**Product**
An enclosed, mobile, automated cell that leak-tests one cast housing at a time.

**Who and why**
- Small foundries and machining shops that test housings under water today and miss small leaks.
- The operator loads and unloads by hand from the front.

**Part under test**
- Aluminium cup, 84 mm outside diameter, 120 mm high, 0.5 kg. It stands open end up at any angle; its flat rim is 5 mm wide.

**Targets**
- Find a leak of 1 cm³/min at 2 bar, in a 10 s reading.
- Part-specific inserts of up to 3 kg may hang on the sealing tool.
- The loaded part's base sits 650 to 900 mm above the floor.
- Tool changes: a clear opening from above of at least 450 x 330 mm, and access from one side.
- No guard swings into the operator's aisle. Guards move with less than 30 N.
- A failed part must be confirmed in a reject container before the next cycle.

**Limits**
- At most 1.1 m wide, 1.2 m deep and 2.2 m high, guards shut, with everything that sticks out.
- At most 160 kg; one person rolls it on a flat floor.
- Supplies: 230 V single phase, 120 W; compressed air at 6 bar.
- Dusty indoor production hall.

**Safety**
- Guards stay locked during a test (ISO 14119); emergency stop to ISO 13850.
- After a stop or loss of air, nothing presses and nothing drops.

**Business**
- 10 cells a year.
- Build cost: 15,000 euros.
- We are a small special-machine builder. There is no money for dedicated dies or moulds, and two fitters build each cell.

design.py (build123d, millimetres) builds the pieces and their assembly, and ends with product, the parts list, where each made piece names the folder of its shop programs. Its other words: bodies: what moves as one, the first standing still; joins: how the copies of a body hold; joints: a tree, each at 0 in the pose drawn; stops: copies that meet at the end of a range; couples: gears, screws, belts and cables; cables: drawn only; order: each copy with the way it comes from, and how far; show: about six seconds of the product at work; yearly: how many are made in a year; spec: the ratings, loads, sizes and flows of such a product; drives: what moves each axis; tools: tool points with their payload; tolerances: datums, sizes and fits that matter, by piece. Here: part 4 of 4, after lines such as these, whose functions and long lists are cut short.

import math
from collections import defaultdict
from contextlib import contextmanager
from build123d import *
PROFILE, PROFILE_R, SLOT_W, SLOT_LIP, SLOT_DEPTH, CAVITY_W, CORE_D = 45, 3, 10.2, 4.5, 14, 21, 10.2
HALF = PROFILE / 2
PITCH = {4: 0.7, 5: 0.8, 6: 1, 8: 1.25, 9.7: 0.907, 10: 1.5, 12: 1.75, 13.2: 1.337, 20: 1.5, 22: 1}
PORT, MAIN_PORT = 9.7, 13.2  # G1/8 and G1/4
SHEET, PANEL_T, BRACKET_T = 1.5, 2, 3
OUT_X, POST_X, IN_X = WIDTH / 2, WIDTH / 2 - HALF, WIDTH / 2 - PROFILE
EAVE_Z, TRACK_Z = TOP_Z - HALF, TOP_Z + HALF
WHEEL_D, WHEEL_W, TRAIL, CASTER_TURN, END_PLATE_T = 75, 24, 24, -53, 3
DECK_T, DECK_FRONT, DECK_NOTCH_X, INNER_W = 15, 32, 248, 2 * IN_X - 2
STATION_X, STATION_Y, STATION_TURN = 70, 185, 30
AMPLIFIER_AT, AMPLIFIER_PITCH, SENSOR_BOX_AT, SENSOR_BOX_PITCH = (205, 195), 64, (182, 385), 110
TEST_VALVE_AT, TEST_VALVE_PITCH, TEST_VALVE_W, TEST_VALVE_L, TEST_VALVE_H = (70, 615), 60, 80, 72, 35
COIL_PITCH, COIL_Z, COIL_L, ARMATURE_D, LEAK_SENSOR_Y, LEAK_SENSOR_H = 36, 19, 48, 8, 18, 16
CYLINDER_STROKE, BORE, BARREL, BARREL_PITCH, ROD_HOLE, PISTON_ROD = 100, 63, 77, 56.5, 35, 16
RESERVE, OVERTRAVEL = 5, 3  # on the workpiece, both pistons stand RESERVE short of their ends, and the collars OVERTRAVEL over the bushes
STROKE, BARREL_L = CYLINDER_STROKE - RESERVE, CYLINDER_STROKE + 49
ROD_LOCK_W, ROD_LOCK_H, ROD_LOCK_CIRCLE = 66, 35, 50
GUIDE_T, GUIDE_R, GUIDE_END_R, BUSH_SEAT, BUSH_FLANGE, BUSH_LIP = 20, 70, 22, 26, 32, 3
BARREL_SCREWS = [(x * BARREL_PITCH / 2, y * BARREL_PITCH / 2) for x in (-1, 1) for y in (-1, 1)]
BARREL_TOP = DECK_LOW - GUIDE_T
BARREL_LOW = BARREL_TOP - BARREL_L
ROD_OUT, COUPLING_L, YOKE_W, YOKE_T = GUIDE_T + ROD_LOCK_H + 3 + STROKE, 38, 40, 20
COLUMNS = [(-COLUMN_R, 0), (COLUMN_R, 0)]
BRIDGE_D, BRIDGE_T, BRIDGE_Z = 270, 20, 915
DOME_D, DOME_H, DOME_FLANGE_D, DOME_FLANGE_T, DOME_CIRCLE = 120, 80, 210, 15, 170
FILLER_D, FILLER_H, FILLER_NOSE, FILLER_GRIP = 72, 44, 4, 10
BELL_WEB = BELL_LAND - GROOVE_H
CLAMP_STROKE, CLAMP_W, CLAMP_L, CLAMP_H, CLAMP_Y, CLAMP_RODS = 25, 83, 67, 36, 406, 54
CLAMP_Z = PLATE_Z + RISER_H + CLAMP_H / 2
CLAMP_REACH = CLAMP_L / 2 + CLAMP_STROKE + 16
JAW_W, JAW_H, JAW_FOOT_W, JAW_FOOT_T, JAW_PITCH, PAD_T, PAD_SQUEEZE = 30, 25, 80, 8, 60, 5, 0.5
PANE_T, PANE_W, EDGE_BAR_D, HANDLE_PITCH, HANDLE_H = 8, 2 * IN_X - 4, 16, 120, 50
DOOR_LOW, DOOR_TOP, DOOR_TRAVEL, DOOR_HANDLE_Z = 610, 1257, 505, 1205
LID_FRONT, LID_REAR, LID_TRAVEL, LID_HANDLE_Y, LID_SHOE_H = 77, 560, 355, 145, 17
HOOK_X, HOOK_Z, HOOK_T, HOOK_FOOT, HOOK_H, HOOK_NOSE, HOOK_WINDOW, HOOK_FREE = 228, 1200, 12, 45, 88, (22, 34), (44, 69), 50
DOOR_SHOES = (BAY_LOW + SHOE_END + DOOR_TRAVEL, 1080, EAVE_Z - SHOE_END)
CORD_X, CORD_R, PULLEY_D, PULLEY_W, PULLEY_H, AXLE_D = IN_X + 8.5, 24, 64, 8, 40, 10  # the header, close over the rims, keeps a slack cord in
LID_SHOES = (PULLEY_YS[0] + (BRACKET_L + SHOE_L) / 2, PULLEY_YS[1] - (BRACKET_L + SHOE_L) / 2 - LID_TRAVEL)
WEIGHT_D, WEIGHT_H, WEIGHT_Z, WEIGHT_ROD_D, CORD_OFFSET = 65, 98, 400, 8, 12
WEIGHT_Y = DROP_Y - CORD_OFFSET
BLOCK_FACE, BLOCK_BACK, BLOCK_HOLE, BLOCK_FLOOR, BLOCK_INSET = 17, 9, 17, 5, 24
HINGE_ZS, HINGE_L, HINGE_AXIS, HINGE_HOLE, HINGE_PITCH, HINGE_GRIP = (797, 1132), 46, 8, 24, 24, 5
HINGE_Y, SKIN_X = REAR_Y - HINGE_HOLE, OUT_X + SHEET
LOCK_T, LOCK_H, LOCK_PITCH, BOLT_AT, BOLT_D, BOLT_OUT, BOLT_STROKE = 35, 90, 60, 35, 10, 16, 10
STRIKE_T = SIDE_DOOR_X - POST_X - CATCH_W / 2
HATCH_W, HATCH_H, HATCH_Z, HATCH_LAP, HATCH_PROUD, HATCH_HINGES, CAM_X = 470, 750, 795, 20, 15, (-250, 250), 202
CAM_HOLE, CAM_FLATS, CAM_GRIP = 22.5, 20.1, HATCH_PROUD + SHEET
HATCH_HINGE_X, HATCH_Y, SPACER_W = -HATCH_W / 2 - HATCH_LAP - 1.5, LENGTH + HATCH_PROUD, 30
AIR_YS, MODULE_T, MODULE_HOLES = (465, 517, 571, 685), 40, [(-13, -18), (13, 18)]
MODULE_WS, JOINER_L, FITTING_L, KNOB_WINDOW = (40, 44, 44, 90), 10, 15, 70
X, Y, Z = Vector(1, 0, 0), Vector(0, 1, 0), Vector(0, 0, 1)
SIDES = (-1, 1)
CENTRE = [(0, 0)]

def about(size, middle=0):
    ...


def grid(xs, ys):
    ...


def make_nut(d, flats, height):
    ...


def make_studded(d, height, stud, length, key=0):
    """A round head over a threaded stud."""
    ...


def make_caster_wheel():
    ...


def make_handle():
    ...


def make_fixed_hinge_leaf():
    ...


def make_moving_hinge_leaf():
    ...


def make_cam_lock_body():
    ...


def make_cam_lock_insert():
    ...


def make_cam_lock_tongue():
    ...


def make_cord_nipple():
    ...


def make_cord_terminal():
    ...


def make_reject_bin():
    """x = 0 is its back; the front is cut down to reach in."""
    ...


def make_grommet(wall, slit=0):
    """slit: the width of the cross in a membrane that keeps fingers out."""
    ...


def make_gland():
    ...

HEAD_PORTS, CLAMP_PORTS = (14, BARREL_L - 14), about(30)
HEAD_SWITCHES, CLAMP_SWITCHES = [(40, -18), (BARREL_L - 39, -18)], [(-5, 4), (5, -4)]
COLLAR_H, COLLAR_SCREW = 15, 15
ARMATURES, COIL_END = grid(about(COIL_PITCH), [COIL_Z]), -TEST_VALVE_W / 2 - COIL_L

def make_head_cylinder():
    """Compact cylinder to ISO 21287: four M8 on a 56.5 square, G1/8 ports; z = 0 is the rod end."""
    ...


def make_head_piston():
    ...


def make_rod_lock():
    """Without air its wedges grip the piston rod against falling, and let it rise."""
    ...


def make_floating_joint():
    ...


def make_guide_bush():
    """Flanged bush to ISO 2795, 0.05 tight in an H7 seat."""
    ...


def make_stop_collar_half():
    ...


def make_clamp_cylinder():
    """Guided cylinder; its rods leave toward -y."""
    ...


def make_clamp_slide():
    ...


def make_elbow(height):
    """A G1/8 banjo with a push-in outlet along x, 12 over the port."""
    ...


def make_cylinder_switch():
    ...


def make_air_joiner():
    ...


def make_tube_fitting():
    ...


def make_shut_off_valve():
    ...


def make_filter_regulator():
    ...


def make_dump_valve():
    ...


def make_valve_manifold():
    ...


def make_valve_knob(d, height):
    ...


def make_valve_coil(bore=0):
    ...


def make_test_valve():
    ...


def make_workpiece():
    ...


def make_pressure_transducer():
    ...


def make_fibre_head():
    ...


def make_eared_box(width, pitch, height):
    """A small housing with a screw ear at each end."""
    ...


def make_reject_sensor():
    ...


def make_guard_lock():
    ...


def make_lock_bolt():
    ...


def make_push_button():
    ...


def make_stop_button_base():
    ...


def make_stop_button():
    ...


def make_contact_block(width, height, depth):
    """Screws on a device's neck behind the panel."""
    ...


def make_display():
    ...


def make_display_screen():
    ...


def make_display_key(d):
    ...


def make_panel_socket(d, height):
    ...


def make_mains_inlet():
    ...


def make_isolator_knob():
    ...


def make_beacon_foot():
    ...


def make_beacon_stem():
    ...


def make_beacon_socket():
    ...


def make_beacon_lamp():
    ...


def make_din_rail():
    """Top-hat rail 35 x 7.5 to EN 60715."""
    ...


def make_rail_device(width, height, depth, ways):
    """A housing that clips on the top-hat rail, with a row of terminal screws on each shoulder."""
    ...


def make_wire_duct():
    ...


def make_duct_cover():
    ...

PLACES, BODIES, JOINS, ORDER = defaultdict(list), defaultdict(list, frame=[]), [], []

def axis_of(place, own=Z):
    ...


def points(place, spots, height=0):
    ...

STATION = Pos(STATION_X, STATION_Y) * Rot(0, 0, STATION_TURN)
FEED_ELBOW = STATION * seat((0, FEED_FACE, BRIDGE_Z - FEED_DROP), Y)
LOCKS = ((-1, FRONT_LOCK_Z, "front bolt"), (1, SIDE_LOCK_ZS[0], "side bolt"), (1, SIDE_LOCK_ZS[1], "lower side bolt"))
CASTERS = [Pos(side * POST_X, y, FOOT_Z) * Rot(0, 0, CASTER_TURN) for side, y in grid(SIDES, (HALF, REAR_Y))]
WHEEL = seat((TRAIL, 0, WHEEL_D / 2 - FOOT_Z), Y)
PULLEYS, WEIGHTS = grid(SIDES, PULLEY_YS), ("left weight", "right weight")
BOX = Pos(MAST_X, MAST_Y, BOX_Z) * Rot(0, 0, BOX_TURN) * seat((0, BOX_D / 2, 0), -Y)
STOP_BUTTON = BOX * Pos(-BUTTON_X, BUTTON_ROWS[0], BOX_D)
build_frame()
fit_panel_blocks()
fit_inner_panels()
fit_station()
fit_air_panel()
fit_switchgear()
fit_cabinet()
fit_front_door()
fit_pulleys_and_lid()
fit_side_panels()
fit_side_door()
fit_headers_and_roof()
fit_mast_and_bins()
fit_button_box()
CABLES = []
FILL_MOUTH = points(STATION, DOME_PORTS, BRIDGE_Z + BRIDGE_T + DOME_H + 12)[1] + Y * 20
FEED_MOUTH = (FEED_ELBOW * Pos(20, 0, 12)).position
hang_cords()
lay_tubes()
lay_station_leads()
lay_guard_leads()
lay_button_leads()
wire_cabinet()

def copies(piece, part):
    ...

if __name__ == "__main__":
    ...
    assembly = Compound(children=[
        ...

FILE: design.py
        *copies("Caster wheel", make_caster_wheel()),  # Caster wheel
        *copies("Handle", make_handle()),  # Handle
        *copies("Fixed hinge leaf", make_fixed_hinge_leaf()),  # Fixed hinge leaf
        *copies("Moving hinge leaf", make_moving_hinge_leaf()),  # Moving hinge leaf
        *copies("Cam lock body", make_cam_lock_body()),  # Cam lock body
        *copies("Cam lock insert", make_cam_lock_insert()),  # Cam lock insert
        *copies("Cam lock tongue", make_cam_lock_tongue()),  # Cam lock tongue
        *copies("Cord nipple", make_cord_nipple()),  # Cord nipple
        *copies("Cord terminal", make_cord_terminal()),  # Cord terminal
        *copies("Reject bin", make_reject_bin()),  # Reject bin
        *copies("Grommet", make_grommet(SHEET, 7)),  # Grommet
        *copies("Deck grommet", make_grommet(DECK_T)),  # Deck grommet
        *copies("Panel grommet", make_grommet(PANEL_T, 7)),  # Panel grommet
        *copies("Conduit gland", make_gland()),  # Conduit gland
        *copies("Gland nut", make_nut(20, 26, 6)),  # Gland nut
        *copies("Ring nut", make_nut(22, 27, 6)),  # Ring nut

        *copies("Head cylinder", make_head_cylinder()),  # Head cylinder
        *copies("Head piston", make_head_piston()),  # Head piston
        *copies("Floating joint", make_floating_joint()),  # Floating joint
        *copies("Guide bush", make_guide_bush()),  # Guide bush
        *copies("Stop collar half", make_stop_collar_half()),  # Stop collar half
        *copies("Clamp cylinder", make_clamp_cylinder()),  # Clamp cylinder
        *copies("Clamp slide", make_clamp_slide()),  # Clamp slide
        *copies("Rod lock", make_rod_lock()),  # Rod lock
        *copies("Flow control", make_elbow(30)),  # Flow control
        *copies("Fill elbow", make_elbow(22)),  # Fill elbow
        *copies("Air joiner", make_air_joiner()),  # Air joiner
        *copies("Tube fitting", make_tube_fitting()),  # Tube fitting
        *copies("Cylinder switch", make_cylinder_switch()),  # Cylinder switch
        *copies("Shut-off valve", make_shut_off_valve()),  # Shut-off valve
        *copies("Shut-off knob", make_valve_knob(28, 50)),  # Shut-off knob
        *copies("Filter regulator", make_filter_regulator()),  # Filter regulator
        *copies("Regulator knob", make_valve_knob(38, 55)),  # Regulator knob
        *copies("Dump valve", make_dump_valve()),  # Dump valve
        *copies("Dump valve coil", make_valve_coil()),  # Dump valve coil
        *copies("Valve manifold", make_valve_manifold()),  # Valve manifold
        *copies("Manifold plug", make_valve_coil()),  # Manifold plug
        *copies("Test valve", make_test_valve()),  # Test valve
        *copies("Test valve coil", make_valve_coil(ARMATURE_D)),  # Test valve coil
        *copies("Isolating valve coil", make_valve_coil(ARMATURE_D)),  # Isolating valve coil
        *copies("Leak sensor", make_studded(30, LEAK_SENSOR_H, PORT, 6)),  # Leak sensor
        *copies("Workpiece", make_workpiece()),  # Workpiece
        *copies("Pressure transducer", make_pressure_transducer()),  # Pressure transducer
        *copies("Fibre head", make_fibre_head()),  # Fibre head
        *copies("Fibre amplifier", make_eared_box(24, AMPLIFIER_PITCH, 26)),  # Fibre amplifier
        *copies("Sensor box", make_eared_box(40, SENSOR_BOX_PITCH, 22)),  # Sensor box
        *copies("Box terminals", make_eared_box(40, SENSOR_BOX_PITCH, 30)),  # Box terminals
        *copies("Lid switch", make_eared_box(36, AMPLIFIER_PITCH, 20)),  # Lid switch
        *copies("Reject sensor", make_reject_sensor()),  # Reject sensor
        *copies("Guard lock", make_guard_lock()),  # Guard lock
        *copies("Lock bolt", make_lock_bolt()),  # Lock bolt
        *copies("Green button", make_push_button()),  # Green button
        *copies("Red button", make_push_button()),  # Red button
        *copies("Reset button", make_push_button()),  # Reset button
        *copies("Emergency stop base", make_stop_button_base()),  # Emergency stop base
        *copies("Emergency stop button", make_stop_button()),  # Emergency stop button
        *copies("Contact block", make_contact_block(30, 42, 44)),  # Contact block
        *copies("Stop contact block", make_contact_block(36, 42, 44)),  # Stop contact block
        *copies("Display", make_display()),  # Display
        *copies("Display screen", make_display_screen()),  # Display screen
        *copies("Display cursor pad", make_display_key(32)),  # Display cursor pad
        *copies("Display key", make_display_key(11)),  # Display key
        *copies("Service socket", make_panel_socket(30, 14)),  # Service socket
        *copies("Mains inlet", make_mains_inlet()),  # Mains inlet
        *copies("Isolator knob", make_isolator_knob()),  # Isolator knob
        *copies("Isolator switch", make_contact_block(46, 56, 60)),  # Isolator switch
        *copies("Beacon foot", make_beacon_foot()),  # Beacon foot
        *copies("Beacon stem", make_beacon_stem()),  # Beacon stem
        *copies("Beacon socket", make_beacon_socket()),  # Beacon socket
        *copies("Beacon lamp", make_beacon_lamp()),  # Beacon lamp
        *copies("DIN rail", make_din_rail()),  # DIN rail
        *copies("Wire duct", make_wire_duct()),  # Wire duct
        *copies("Duct cover", make_duct_cover()),  # Duct cover
        *copies("Circuit breaker", make_rail_device(36, 86, 76, 2)),  # Circuit breaker
        *copies("Power supply", make_rail_device(60, 110, 118, 6)),  # Power supply
        *copies("Safety relay", make_rail_device(45, 100, 115, 6)),  # Safety relay
        *copies("PLC", make_rail_device(150, 100, 82, 20)),  # PLC
        *copies("Network switch", make_rail_device(45, 100, 82, 3)),  # Network switch
        *copies("Terminal strip", make_rail_device(62, 50, 48, 14)),  # Terminal strip
        *copies("Fuse terminal", make_rail_device(8, 50, 60, 1)),  # Fuse terminal
    ])

# ---------------------------------------------------------------- the product

EXTRUDED, PLATE, ALU_SHEET = "aluminium 6063-T6", "aluminium 6061-T6", "aluminium 5052-H32"
STEEL, STEEL_SHEET, STAINLESS, ACETAL, PHENOLIC = "mild steel S235", "steel DC01", "stainless steel 304", "acetal (POM)", "phenolic laminate"
ANODISED, BRUSHED, ZINC, BLACK, RUBBER, CREAM = "anodised aluminium", "stainless steel", "zinc steel", "black plastic", "black rubber", "#d5d2c0 plastic"
BLUE, DARK_BLUE, WHITE, GREY, RED_BROWN = "#0670b4 paint", "#27486a paint", "#dadad6 paint", "#9a9fa0 paint", "#93402f plastic"

CASTER = "swivel caster 75 mm with brake, stem M12, 75 kg"
HINGE = "polyamide hinge 100 x 46 with steel pin"
CAM_LOCK = "quarter-turn cabinet lock M22"
HEAD_CYLINDER = "double-acting compact pneumatic cylinder, bore 63, stroke 100, 6 bar, rod extended by 50"
CLAMP_CYLINDER = "double-acting guided pneumatic cylinder, bore 20, stroke 30, 6 bar"
SHUT_OFF = "manual 3/2 air shut-off valve G1/4"
REGULATOR = "air filter regulator G1/4 with gauge, 0-10 bar"
DUMP_VALVE = "soft-start dump solenoid valve G1/4 24 V 2 W with pressure switch and spool monitoring contact"
MANIFOLD = "solenoid valve manifold 24 V 3 W: one 5/3 with exhaust centre, one 5/2, one 3/2"
TEST_VALVE = ("differential leak-test valve block 24 V 8 W: 2 bar regulator, 3/2 fill and vent solenoid valve, "
              "normally open twin isolating solenoid valve, sensor +-500 Pa 4-20 mA")
GUARD_LOCK = "solenoid guard lock 24 V 8 W, stroke 10, holds 1000 N, with RFID door sensor and bolt position sensor"
STOP_HEAD = "emergency stop head 40 mm, latching, with yellow collar"
DISPLAY = "text display with keys 24 V 3 W"
BEACON = "three-colour LED beacon 24 V 3 W"


def made(folder, material, finish):
    return {"folder": folder, "material": material, "finish": finish}


def bought(name, finish, grams, tapped=None, **more):
    return {"bought": name, "finish": finish, "grams": grams, **({"threads": tapped} if tapped else {}), **more}


def threads(d, start, end, spots=CENTRE, plane=Plane.XY, male=False):
    ends = zip(points(plane.location, spots, start), points(plane.location, spots, end))
    return [{"male": male, "d": d, "pitch": PITCH[d], "from": a, "to": b} for a, b in ends]


def main_port(x):
    return threads(MAIN_PORT, x, x - math.copysign(9, x), [(0, MODULE_T / 2)], Plane.YZ)


def joint(name, kind, at, axis, span=None, on="frame", start=0, **more):
    return {"name": name, "type": kind, "on": on, "moves": name, "at": at, "axis": axis, **({"range": [start, span]} if span else {}), **more}


NECK_THREAD, PORT_THREAD = threads(22, 0, -14, male=True), threads(PORT, 0, -6, male=True)
BARREL_THREADS = [*threads(8, 0, 18, BARREL_SCREWS),
                  *threads(8, BARREL_L, BARREL_L - 18, BARREL_SCREWS),
                  *threads(PORT, BARREL / 2, BARREL / 2 - 6.5, grid(HEAD_PORTS, [0]), Plane.ZX),
                  *threads(4, BARREL / 2, BARREL / 2 - 7, HEAD_SWITCHES, Plane.ZX)]
CLAMP_THREADS = [*threads(PORT, CLAMP_W / 2, CLAMP_W / 2 - 6.5, grid(CLAMP_PORTS, [0]), Plane.YZ),
                 *threads(4, CLAMP_H / 2, CLAMP_H / 2 - 7, CLAMP_SWITCHES)]
TEST_VALVE_THREADS = [*threads(PORT, TEST_VALVE_H, TEST_VALVE_H - 9, [(0, LEAK_SENSOR_Y)]),
                      *threads(6, COIL_END + 1, COIL_END + 14, ARMATURES, Plane.YZ)]
SEAL_POINT = Vector(STATION_X, STATION_Y, BRIDGE_Z - BELL_WEB)
DRIVE_MOUTH = (STATION * Pos(18, BARREL / 2 + 12, BARREL_LOW + HEAD_PORTS[1])).position

product = {
    "name": "Enclosed automated leak test cell",
    "yearly": 10,
    "pieces": {
        "Front post": made("front_post", EXTRUDED, ANODISED),
        "Rear post": made("rear_post", EXTRUDED, ANODISED),
        "Side rail": made("side_rail", EXTRUDED, ANODISED),
        "Top rail": made("top_rail", EXTRUDED, ANODISED),
        "Cross rail": made("cross_rail", EXTRUDED, ANODISED),
        "Divider": made("divider", EXTRUDED, ANODISED),
        "Mast": made("mast", EXTRUDED, ANODISED),
        "Shim": made("shim", STAINLESS, BRUSHED),
        "Bin bar": made("bin_bar", EXTRUDED, "#3c4a55 paint"),
        "Deck": made("deck", PLATE, ANODISED),
        "Tooling plate": made("tooling_plate", PHENOLIC, RED_BROWN),
        "Cable fence": made("cable_fence", PHENOLIC, RED_BROWN),
        "Guide plate": made("guide_plate", PLATE, ANODISED),
        "Yoke": made("yoke", STEEL, "blackened steel"),
        "Column": made("column", "hardened shaft steel", "steel"),
        "Bridge": made("bridge", PLATE, DARK_BLUE),
        "Dome": made("dome", PLATE, DARK_BLUE),
        "Bell": made("bell", PLATE, DARK_BLUE),
        "Filler": made("filler", PLATE, "aluminium"),
        "Nest": made("nest", ACETAL, BLACK),
        "Riser": made("riser", PLATE, ANODISED),
        "Clamp pusher": made("clamp_pusher", PLATE, ANODISED),
        "Clamp pad": made("clamp_pad", "rubber NBR", RUBBER),
        "Front pane": made("front_pane", "PC", "clear"),
        "Lid pane": made("lid_pane", "PC", "clear"),
        "Gap pane": made("gap_pane", "PET", "clear"),
        "Lid hook": made("lid_hook", PLATE, ANODISED),
        "Side door pane": made("side_door_pane", "PC", "clear"),
        "Left pane": made("left_pane", "PC", "clear"),
        "Edge bar": made("edge_bar", EXTRUDED, "#f4f4f2 paint"),
        "Door bar": made("door_bar", EXTRUDED, ANODISED),
        "Door shoe": made("door_shoe", ACETAL, BLACK),
        "Lid shoe": made("lid_shoe", ACETAL, BLACK),
        "Door keeper": made("door_keeper", PLATE, ANODISED),
        "Side keeper": made("side_keeper", PLATE, ANODISED),
        "Keeper guide": made("keeper_guide", PLATE, ANODISED),
        "Door stop": made("door_stop", PLATE, ANODISED),
        "Pulley bracket": made("pulley_bracket", STAINLESS, BRUSHED),
        "Pulley": made("pulley", ACETAL, BLACK),
        "Pulley axle": made("pulley_axle", "stainless steel 303", BRUSHED),
        "Counterweight": made("counterweight", "free-cutting steel 11SMnPb30", ZINC),
        "Weight rod": made("weight_rod", "stainless steel 303", BRUSHED),
        "Right header": made("right_header", STAINLESS, BRUSHED),
        "Left header": made("left_header", STAINLESS, BRUSHED),
        "Roof ledge": made("roof_ledge", ALU_SHEET, "aluminium"),
        "Roof": made("roof", ALU_SHEET, BLUE),
        "Rear hood": made("rear_hood", ALU_SHEET, WHITE),
        "Corner cover": made("corner_cover", ALU_SHEET, GREY),
        "Front panel": made("front_panel", ALU_SHEET, BLUE),
        "Right panel": made("right_panel", ALU_SHEET, BLUE),
        "Left panel": made("left_panel", ALU_SHEET, GREY),
        "Partition": made("partition", ALU_SHEET, GREY),
        "Shelf": made("shelf", ALU_SHEET, GREY),
        "Air panel": made("air_panel", "galvanised steel DX51D", ZINC),
        "Bulkhead": made("bulkhead", ALU_SHEET, GREY),
        "Backplate": made("backplate", ALU_SHEET, "aluminium"),
        "Cabinet shell": made("cabinet_shell", ALU_SHEET, WHITE),
        "Cabinet end": made("cabinet_end", ALU_SHEET, WHITE),
        "Weight cover": made("weight_cover", ALU_SHEET, "aluminium"),
        "Cabinet door": made("cabinet_door", ALU_SHEET, WHITE),
        "Hinge spacer": made("hinge_spacer", EXTRUDED, ANODISED),
        "Button box": made("button_box", STEEL_SHEET, WHITE),
        "Button panel": made("button_panel", STEEL_SHEET, "#0f96cf paint"),
        "Box foot": made("box_foot", PLATE, "aluminium"),
        "Button screw M4x8": {"bought": "ISO7380 M4x8", "finish": ZINC},
        "Button screw M6x12": {"bought": "ISO7380 M6x12", "finish": ZINC},
        "Button screw M6x16": {"bought": "ISO7380 M6x16", "finish": ZINC},
        "Button screw M6x20": {"bought": "ISO7380 M6x20", "finish": ZINC},
        "Button screw M6x25": {"bought": "ISO7380 M6x25", "finish": ZINC},
        "Button screw M6x30": {"bought": "ISO7380 M6x30", "finish": ZINC},
        "Button screw M6x45": {"bought": "ISO7380 M6x45", "finish": ZINC},
        "Cap screw M5x16": {"bought": "ISO4762 M5x16", "finish": ZINC},
        "Cap screw M5x45": {"bought": "ISO4762 M5x45", "finish": ZINC},
        "Cap screw M6x45": {"bought": "ISO4762 M6x45", "finish": ZINC},
        "Cap screw M6x55": {"bought": "ISO4762 M6x55", "finish": ZINC},
        "Cap screw M6x80": {"bought": "ISO4762 M6x80", "finish": ZINC},
        "Cap screw M8x16": {"bought": "ISO4762 M8x16", "finish": ZINC},
        "Cap screw M8x25": {"bought": "ISO4762 M8x25", "finish": ZINC},
        "Cap screw M10x30": {"bought": "ISO4762 M10x30", "finish": ZINC},
        "Nut M6": {"bought": "ISO4032 M6"},
        "Washer M6": bought("large steel washer 6.4 x 18", ZINC, 2.8, material=STEEL),
        "Washer M8": {"bought": "ISO7089 M8"},
        "Toothed washer": bought("toothed lock washer 6.4 x 11", ZINC, 0.3, material="spring steel"),
        "Clinch nut M4": {"bought": "CLINCH M4"},
        "Clinch nut M5": {"bought": "CLINCH M5"},
        "Clinch nut M6": {"bought": "CLINCH M6"},
        "Hard clinch nut M6": {"bought": "CLINCH M6", "material": "hardened stainless steel A286", "finish": BRUSHED},  # the grade for stainless sheet
        "Standoff": {"bought": "STANDOFF M6x12"},
        "Cover stud": {"bought": "STUD M6x12"},
        "Earth stud": {"bought": "STUD M6x16"},
        "Jam nut M10": {"bought": "ISO4035 M10"},
        "Dowel 10x40": {"bought": "ISO2338 10x40"},
        "Bell O-ring": {"bought": "ORING 66x3"},
        "Dome O-ring": {"bought": "ORING 110x3"},
        "Face seal": {"bought": "ORING 75x3", "material": "rubber NBR, 50 Shore A"},
        "Door seal": bought("self-adhesive hollow EPDM door seal 10 x 16, 50 N/m, 2.5 m", RUBBER, 110, material="rubber EPDM"),
        "Coded actuator": bought("coded RFID actuator of the guard locks and lid switch, stud M6", BLACK, 3, threads(6, 0, -8, male=True)),
        "Magnetic catch": bought("magnetic door catch 15 N for profile slot 10", "#8d8f8c plastic", 30),
        "Catch strike": bought("steel strike disc 20 x 8 for magnets, tapped M6", ZINC, 18, threads(6, 0, STRIKE_T)),
        "Stop buffer": bought("rubber buffer 15 x 15 with steel stud M4 x 10", RUBBER, 5, threads(4, 0, -10, male=True), material="rubber"),
        "Door buffer": {"bought": "FOOT 12x7"},
        "Central bolt": bought("central bolt M12x30 for profile slot 10", ZINC, 32, threads(12, -SLOT_LIP - 0.5, -30, male=True)),
        "Slot nut M6": bought("self-holding (sprung) hammer nut M6 for profile slot 10", ZINC, 7, threads(6, -1.5, -SLOT_LIP - 5)),
        "Slot nut M8": bought("self-holding (sprung) hammer nut M8 for profile slot 10", ZINC, 6, threads(8, -1.5, -SLOT_LIP - 5)),
        "Gusset": bought("die-cast gusset 45 x 45 for profile slot 10", "aluminium", 58),
        "Panel block": bought("panel mounting block for slot 10 with steel nut M6", BLACK, 18, threads(6, BLOCK_FACE, 6, [(0, BLOCK_HOLE)], Plane.YZ)),
        "End plate": bought("steel end plate 45 x 45 x 3 for profile, hole 13", ZINC, 44, material=STEEL),
        "Caster stem": bought(CASTER, ZINC, 110, threads(12, -END_PLATE_T, 20, male=True)),
        "Caster fork": bought(CASTER, ZINC, 200),
        "Caster wheel": bought(CASTER, BLACK, 110),
        "Handle": bought("polyamide bridge handle 120 mm with brass bushes M6", BLACK, 65, threads(6, 0, 12, grid(about(HANDLE_PITCH), [0]))),
        "Fixed hinge leaf": bought(HINGE, BLACK, 32),
        "Moving hinge leaf": bought(HINGE, BLACK, 24),
        "Cam lock body": bought(CAM_LOCK, "chrome", 35, threads(22, 0, -16, male=True)),
        "Cam lock insert": bought(CAM_LOCK, "chrome", 11, threads(6, -CAM_GRIP - 2.8, -5)),
        "Cam lock tongue": bought("tongue 45 mm for quarter-turn lock", ZINC, 30),
        "Cord nipple": bought("swaged nipple for 2 mm wire rope", "brass", 3),
        "Cord terminal": bought("swaged stud terminal M6 for 2 mm wire rope", BRUSHED, 7, threads(6, 0, -10, male=True)),
        "Reject bin": bought("polypropylene parts bin 190 x 140 x 85, with a 20 mm hole in its floor", "#b5203c plastic", 220),
        "Grommet": bought("rubber membrane grommet for hole 28, wall 1.5", RUBBER, 3, material="rubber"),
        "Deck grommet": bought("rubber grommet for hole 28, wall 15", RUBBER, 6, material="rubber"),
        "Panel grommet": bought("rubber membrane grommet for hole 28, wall 2", RUBBER, 3, material="rubber"),
        "Conduit gland": bought("cable gland M20 x 1.5", BLACK, 14, threads(20, 0, -12, male=True)),
        "Gland nut": bought("gland lock nut M20 x 1.5", BLACK, 2, threads(20, 0, 6)),
        "Ring nut": bought("ring nut M22 x 1", BLACK, 2, threads(22, 0, 6)),
        "Head cylinder": bought(HEAD_CYLINDER, "aluminium", 1050, BARREL_THREADS),
        "Head piston": bought(HEAD_CYLINDER, "chrome", 510, threads(10, -ROD_OUT, 16 - ROD_OUT)),
        "Floating joint": bought("floating joint M10 for piston rods", "blackened steel", 160, threads(10, 0, 14) + threads(10, COUPLING_L, COUPLING_L + 20, male=True)),
        "Guide bush": bought("flanged sintered bronze bush 20 x 26 x 20", "bronze", 35, material="sintered bronze"),
        "Stop collar half": bought("two-piece clamp collar, bore 20", "blackened steel", 50, threads(5, 0.5, 12, [(COLLAR_H / 2, -COLLAR_SCREW)], Plane.ZX)),
        "Clamp cylinder": bought(CLAMP_CYLINDER, "#dcd9c8 paint", 400, CLAMP_THREADS),
        "Clamp slide": bought(CLAMP_CYLINDER, "steel", 320, threads(6, -CLAMP_REACH, 10 - CLAMP_REACH, grid([0], about(JAW_PITCH)), Plane.ZX)),
        "Rod lock": bought("pneumatic rod brake for rod 16, holds 1000 N one way without air, released from 4 bar", "aluminium", 480,
                           threads(PORT, ROD_LOCK_W / 2, ROD_LOCK_W / 2 - 6.5, [(ROD_LOCK_H / 2, 0)], Plane.ZX)),
        "Flow control": bought("one-way flow control G1/8, tube 6", "nickel", 18, PORT_THREAD),
        "Fill elbow": bought("push-in banjo elbow G1/8, tube 6", "nickel", 14, PORT_THREAD),
        "Air joiner": bought("module joiner with O-rings for G1/4 air units", "aluminium", 22),
        "Tube fitting": bought("straight push-in fitting G1/4, tube 8", "nickel", 16, threads(MAIN_PORT, 0, -7, male=True)),
        "Cylinder switch": bought("magnetic cylinder position sensor 24 V PNP", BLACK, 3),
        "Shut-off valve": bought(SHUT_OFF, "aluminium", 200),
        "Shut-off knob": bought(SHUT_OFF, "#c0392b plastic", 20),
        "Filter regulator": bought(REGULATOR, "aluminium", 340),
        "Regulator knob": bought(REGULATOR, BLACK, 30),
        "Dump valve": bought(DUMP_VALVE, "aluminium", 300, main_port(MODULE_WS[2] / 2)),
        "Dump valve coil": bought(DUMP_VALVE, BLACK, 80),
        "Valve manifold": bought(MANIFOLD, "#3d4650 paint", 480, main_port(-MODULE_WS[3] / 2)),
        "Manifold plug": bought(MANIFOLD, BLACK, 40),
        "Test valve": bought(TEST_VALVE, "#2c7fc0 paint", 500, TEST_VALVE_THREADS),
        "Test valve coil": bought(TEST_VALVE, BLACK, 80),
        "Isolating valve coil": bought(TEST_VALVE, BLACK, 80),
        "Leak sensor": bought(TEST_VALVE, "#2c7fc0 paint", 50, PORT_THREAD),
        "Workpiece": bought("customer's cast housing under test", "#44566a paint", 520, material="aluminium A380", prop=True),
        "Pressure transducer": bought("pressure transducer 0-4 bar, 24 V, 4-20 mA, G1/8", BRUSHED, 70, threads(PORT, 0, -8, male=True)),
        "Fibre head": bought("fixed-focus optical fibre tip M6, sees to 2 mm", "nickel", 6, threads(6, 0, -7, male=True)),
        "Fibre amplifier": bought("fibre-optic amplifier 24 V PNP", "#8d8f8c plastic", 40),
        "Sensor box": bought("sensor distribution box, six M8 sockets, 24 V", CREAM, 110),
        "Box terminals": bought("terminal block, 18 ways 1 mm2", "#8d8f8c plastic", 90),
        "Lid switch": bought("coded RFID safety switch 24 V, two channels", "#55595c plastic", 45),
        "Reject sensor": bought("photoelectric sensor 24 V PNP with background suppression, range 100 mm, with bracket", "#2aa5c8 plastic", 150),
        "Guard lock": bought(GUARD_LOCK, "#c9cbcc plastic", 340),
        "Lock bolt": bought(GUARD_LOCK, BRUSHED, 27),
        "Green button": bought("push button head 22 mm, green", "#0f8a6c plastic", 18, NECK_THREAD),
        "Red button": bought("push button head 22 mm, red", "#c8283c plastic", 18, NECK_THREAD),
        "Reset button": bought("push button head 22 mm, blue", "#1440a0 plastic", 18, NECK_THREAD),
        "Emergency stop base": bought(STOP_HEAD, "#e3d430 plastic", 30, NECK_THREAD),
        "Emergency stop button": bought(STOP_HEAD, "#d63a36 plastic", 20),
        "Contact block": bought("switch contact block 1 NO + 1 NC, 24 V 3 A, with collar M22", BLACK, 30, threads(22, 0, 14)),
        "Stop contact block": bought("switch contact block 2 NC, positive opening, 24 V 3 A, with collar M22", BLACK, 36, threads(22, 0, 14)),
        "Display": bought(DISPLAY, "#d2d3cf plastic", 130, NECK_THREAD),
        "Display screen": bought(DISPLAY, "#5f7069 plastic", 4),
        "Display cursor pad": bought(DISPLAY, "#3a4040 plastic", 2),
        "Display key": bought(DISPLAY, "#5b6060 plastic", 0.3),
        "Service socket": bought("RJ45 panel socket 22 mm with cap", BLACK, 20, NECK_THREAD),
        "Mains inlet": bought("snap-in mains inlet IEC 60320 C14, 230 V 10 A, L + N + PE, with 10 A fuse", BLACK, 15, material="PA6"),
        "Isolator knob": bought("lockable rotary handle 22 mm", "#c8283c plastic", 50, NECK_THREAD),
        "Isolator switch": bought("two-pole main switch 230 V 16 A", "#8d8f8c plastic", 110, threads(22, 0, 14)),
        "Beacon foot": bought(BEACON, BLACK, 45, NECK_THREAD),
        "Beacon stem": bought(BEACON, "aluminium", 20),
        "Beacon socket": bought(BEACON, BLACK, 70),
        "Beacon lamp": bought(BEACON, "#ececea plastic", 80),
        "DIN rail": bought("DIN rail 35 x 7.5, 340 long", ZINC, 120),
        "Wire duct": bought("slotted wiring duct 40 x 60, 340 long", "#9a9c9c plastic", 110),
        "Duct cover": bought("clip-on duct cover 40, 340 long", "#9a9c9c plastic", 38),
        "Circuit breaker": bought("circuit breaker 230 V C10, 1P + N, with rail clip", "#e4e4e0 plastic", 210),
        "Power supply": bought("power supply 230 V to 24 V 5 A 120 W, with rail clip", "#4b5560 plastic", 560),
        "Safety relay": bought("safety relay 24 V 6 A, two channels, monitored reset, with rail clip", "#e3c820 plastic", 280),
        "PLC": bought("PLC 24 V 12 W, 16 inputs, 16 outputs 0.5 A, 2 analogue inputs, with rail clip", "#4b5560 plastic", 520),
        "Network switch": bought("Ethernet switch 24 V 2 W, four ports, with rail clip", "#4b5560 plastic", 150),
        "Terminal strip": bought("terminal block, 14 ways 1.5 mm2 17 A with earth terminal, with rail clip", "#8d8f8c plastic", 90),
        "Fuse terminal": bought("fuse terminal with 5 x 20 fuse, 1 A slow, with rail clip", BLACK, 15),
    },
    "bodies": BODIES,
    "joins": JOINS,  # screws on the head, the clamp, the pulley axles and the cam lock take threadlocker
    "joints": [
        joint("head", "slide", [STATION_X, STATION_Y, BARREL_TOP], Z, STROKE, start=-OVERTRAVEL),
        joint("clamp", "slide", [STATION_X, CLAMP_Y, CLAMP_Z], Y, CLAMP_STROKE, start=-RESERVE),
        *[joint(name, "slide", [side * (POST_X - BOLT_AT), PROFILE + LOCK_T, z], -side * Y, BOLT_STROKE) for side, z, name in LOCKS],
        joint("front door", "slide", [0, HALF, DOOR_SHOES[1]], -Z, DOOR_TRAVEL, after={"front bolt": BOLT_STROKE}, holds_by="hand"),
        joint("lid", "slide", [0, LID_SHOES[0], TRACK_Z], Y, LID_TRAVEL, after={"front bolt": BOLT_STROKE, "front door": HOOK_FREE}),
        joint("side door", "hinge", [SKIN_X + HINGE_AXIS, HINGE_Y, HINGE_ZS[0]], Z, 110,
              after={"side bolt": BOLT_STROKE, "lower side bolt": BOLT_STROKE}, holds_by=["Magnetic catch-1", "Catch strike-1"]),
        joint("cabinet door", "hinge", [HATCH_HINGE_X, HATCH_Y + HINGE_AXIS, HATCH_Z], Z, 110, after={"cam lock": 90}),
        joint("cam lock", "hinge", [CAM_X, HATCH_Y, HATCH_Z], Y, 90, "cabinet door", holds_by=["Cam lock body-1", "Cam lock insert-1"]),
        joint("stop button", "slide", STOP_BUTTON.position, -axis_of(BOX), 5),
        *[joint(name, "slide", [side * CORD_X, WEIGHT_Y, WEIGHT_Z], Z, DOOR_TRAVEL) for side, name in zip(SIDES, WEIGHTS)],
        *[joint(f"pulley {n}", "hinge", [side * CORD_X, y, TRACK_Z + PULLEY_H], X) for n, (side, y) in enumerate(PULLEYS, 1)],
        *[joint(f"fork {n}", "hinge", place.position, Z) for n, place in enumerate(CASTERS, 1)],
        *[joint(f"wheel {n}", "hinge", (place * WHEEL).position, axis_of(place * WHEEL), on=f"fork {n}") for n, place in enumerate(CASTERS, 1)],
    ],
    "stops": [
        {"joint": "head", "at": -OVERTRAVEL, "between": ["Stop collar half-1", "Guide bush-3"]},
        {"joint": "front door", "at": 0, "between": ["Door shoe-3", "Stop buffer-3"]},
        {"joint": "front door", "at": DOOR_TRAVEL, "between": ["Door shoe-1", "Stop buffer-1"]},
        {"joint": "lid", "at": 0, "between": ["Lid shoe-1", "Pulley bracket-1"]},
        {"joint": "lid", "at": LID_TRAVEL, "between": ["Lid shoe-2", "Pulley bracket-2"]},
    ],
    "couples": [{"follows": name, "drive": "front door", "ratio": 1, "cable": True} for name in WEIGHTS],
    "drives": [
        # Cylinder forces are piston area times 6 bar, before seal friction; the head's brake is the rod lock
        {"joint": "head", "by": ["Head cylinder-1", "Head piston-1"], "rated": 1870, "peak": 1870, "speed": 100, "brake": True},
        {"joint": "clamp", "by": ["Clamp cylinder-1", "Clamp slide-1"], "rated": 188, "peak": 188, "speed": 100},
        *[{"joint": name, "by": [f"Guard lock-{n}", f"Lock bolt-{n}"], "rated": 10, "peak": 20, "speed": 50} for n, (_, _, name) in enumerate(LOCKS, 1)],
    ],
    "tools": [{"on": "Bell-1", "at": SEAL_POINT, "payload_kg": 3}],
    # 230 V AC, 10 A: mains inlet, isolator, breaker, power supply. Earth: inlet to the studs of shell, door and bulkhead,
    #   and from there to frame, deck, terminals and power supply.
    # 24 V DC, 5 A from the power supply, 2.8 A used: PLC, safety relay, network switch, and by the terminal strip the display and sensors.
    #   The terminal strip's 24 V, 0.6 A used, passes a 1 A fuse that guards the thin sensor leads.
    # Safe 24 V, 6 A contacts of the safety relay: dump valve, and the PLC's output group for manifold and test valve.
    #   The relay's two channels run through the emergency stop's two NC contacts (button box cable), the three locks and the lid switch;
    #   a lock closes them only with its coded actuator read and its bolt out. The lower side lock is wired through the upper one.
    #   The relay's reset loop runs through the blue button and the dump valve's spool contact; it acts on release, and starts nothing.
    # PLC outputs, 0.5 A each: head 5/3, clamp 5/2 and rod lock 3/2 (manifold cable), fill coil and isolating coil (own leads),
    #   three lock solenoids of 0.33 A, beacon.
    # PLC inputs: two head switches, reject sensor, supply pressure, locks, lid, relay and the 4-20 mA leak sensor (own leads); two clamp
    #   switches, part sensor and the 4-20 mA transducer (sensor box cable); two green and two red buttons (button box cable, 14 cores).
    #   The forward switches of head and clamp are set on the workpiece; neither moves until the part sensor sees a seated base.
    # Ethernet, Cat5e patch leads: from the network switch to the PLC, the display and the service socket.
    # Air, 6 bar: shut-off valve, filter regulator, dump valve, manifold; from there to both cylinders, the rod lock and the test valve.
    #   A stop vents them all: nothing presses any more, and the rod lock holds the head. The PLC lifts the head before it frees the lock.
    #   The head needs 5.2 bar to stay on the rim, and the pressure switch voids a test under 5.5 bar.
    # Test air, 2 bar: with the fill coil on, workpiece and dome fill. With the isolating coil on too, they are shut off from the supply and
    #   from each other, and the leak sensor reads their difference: 1 cm3/min is 51 Pa in 10 s, at 0.25 Pa a count. With both off they vent.
    "cables": CABLES,
    "order": ORDER,
    "show": [
        {"move": {"head": STROKE, "clamp": CLAMP_STROKE}, "seconds": 1},
        {"move": {name: BOLT_STROKE for _, _, name in LOCKS}, "seconds": 0.2},
        {"move": {"front door": DOOR_TRAVEL, "side door": 70}, "seconds": 1},
        {"move": {"lid": LID_TRAVEL}, "seconds": 0.7},
        {"move": {"lid": 0}, "seconds": 0.7},
        {"move": {"front door": 0, "side door": 0}, "seconds": 1},
        {"move": {name: 0 for _, _, name in LOCKS}, "seconds": 0.2},
        {"move": {"clamp": 0}, "seconds": 0.4},
        {"move": {"head": 0}, "seconds": 1},
        {"light": True, "seconds": 0.8},
    ],
    "spec": {
        "grams": 125000,
        "volts": 230,
        "watts": 120,
        "work": [{"drive": "head", "by": "fluid", "out": "head", "travel": STROKE, "newtons": 1640, "rated": 1870}],
        "loads": [{"in": "Dome-1", "bar": 2}, {"on": "Nest-1", "newtons": 1870, "way": [0, 0, -1]}],
        "flows": [
            {"of": "air", "bar": 6, "in": DRIVE_MOUTH, "out": [STATION_X, STATION_Y, BARREL_LOW + STROKE], "bore": 3},
            {"of": "air", "bar": 2, "in": FEED_MOUTH - axis_of(FEED_ELBOW, X) * 2, "out": SEAL_POINT - Z * (FILLER_H - 2), "bore": 3},
            {"of": "air", "bar": 2, "in": FILL_MOUTH - Y * 2, "out": [STATION_X, STATION_Y, BRIDGE_Z + BRIDGE_T + DOME_H / 2], "bore": 3},
        ],
    },
    "tolerances": {"Guide plate": {"features": [{"at": [x, y, GUIDE_T / 2], "size": "H7", "position": 0.03} for x, y in COLUMNS]}},
}
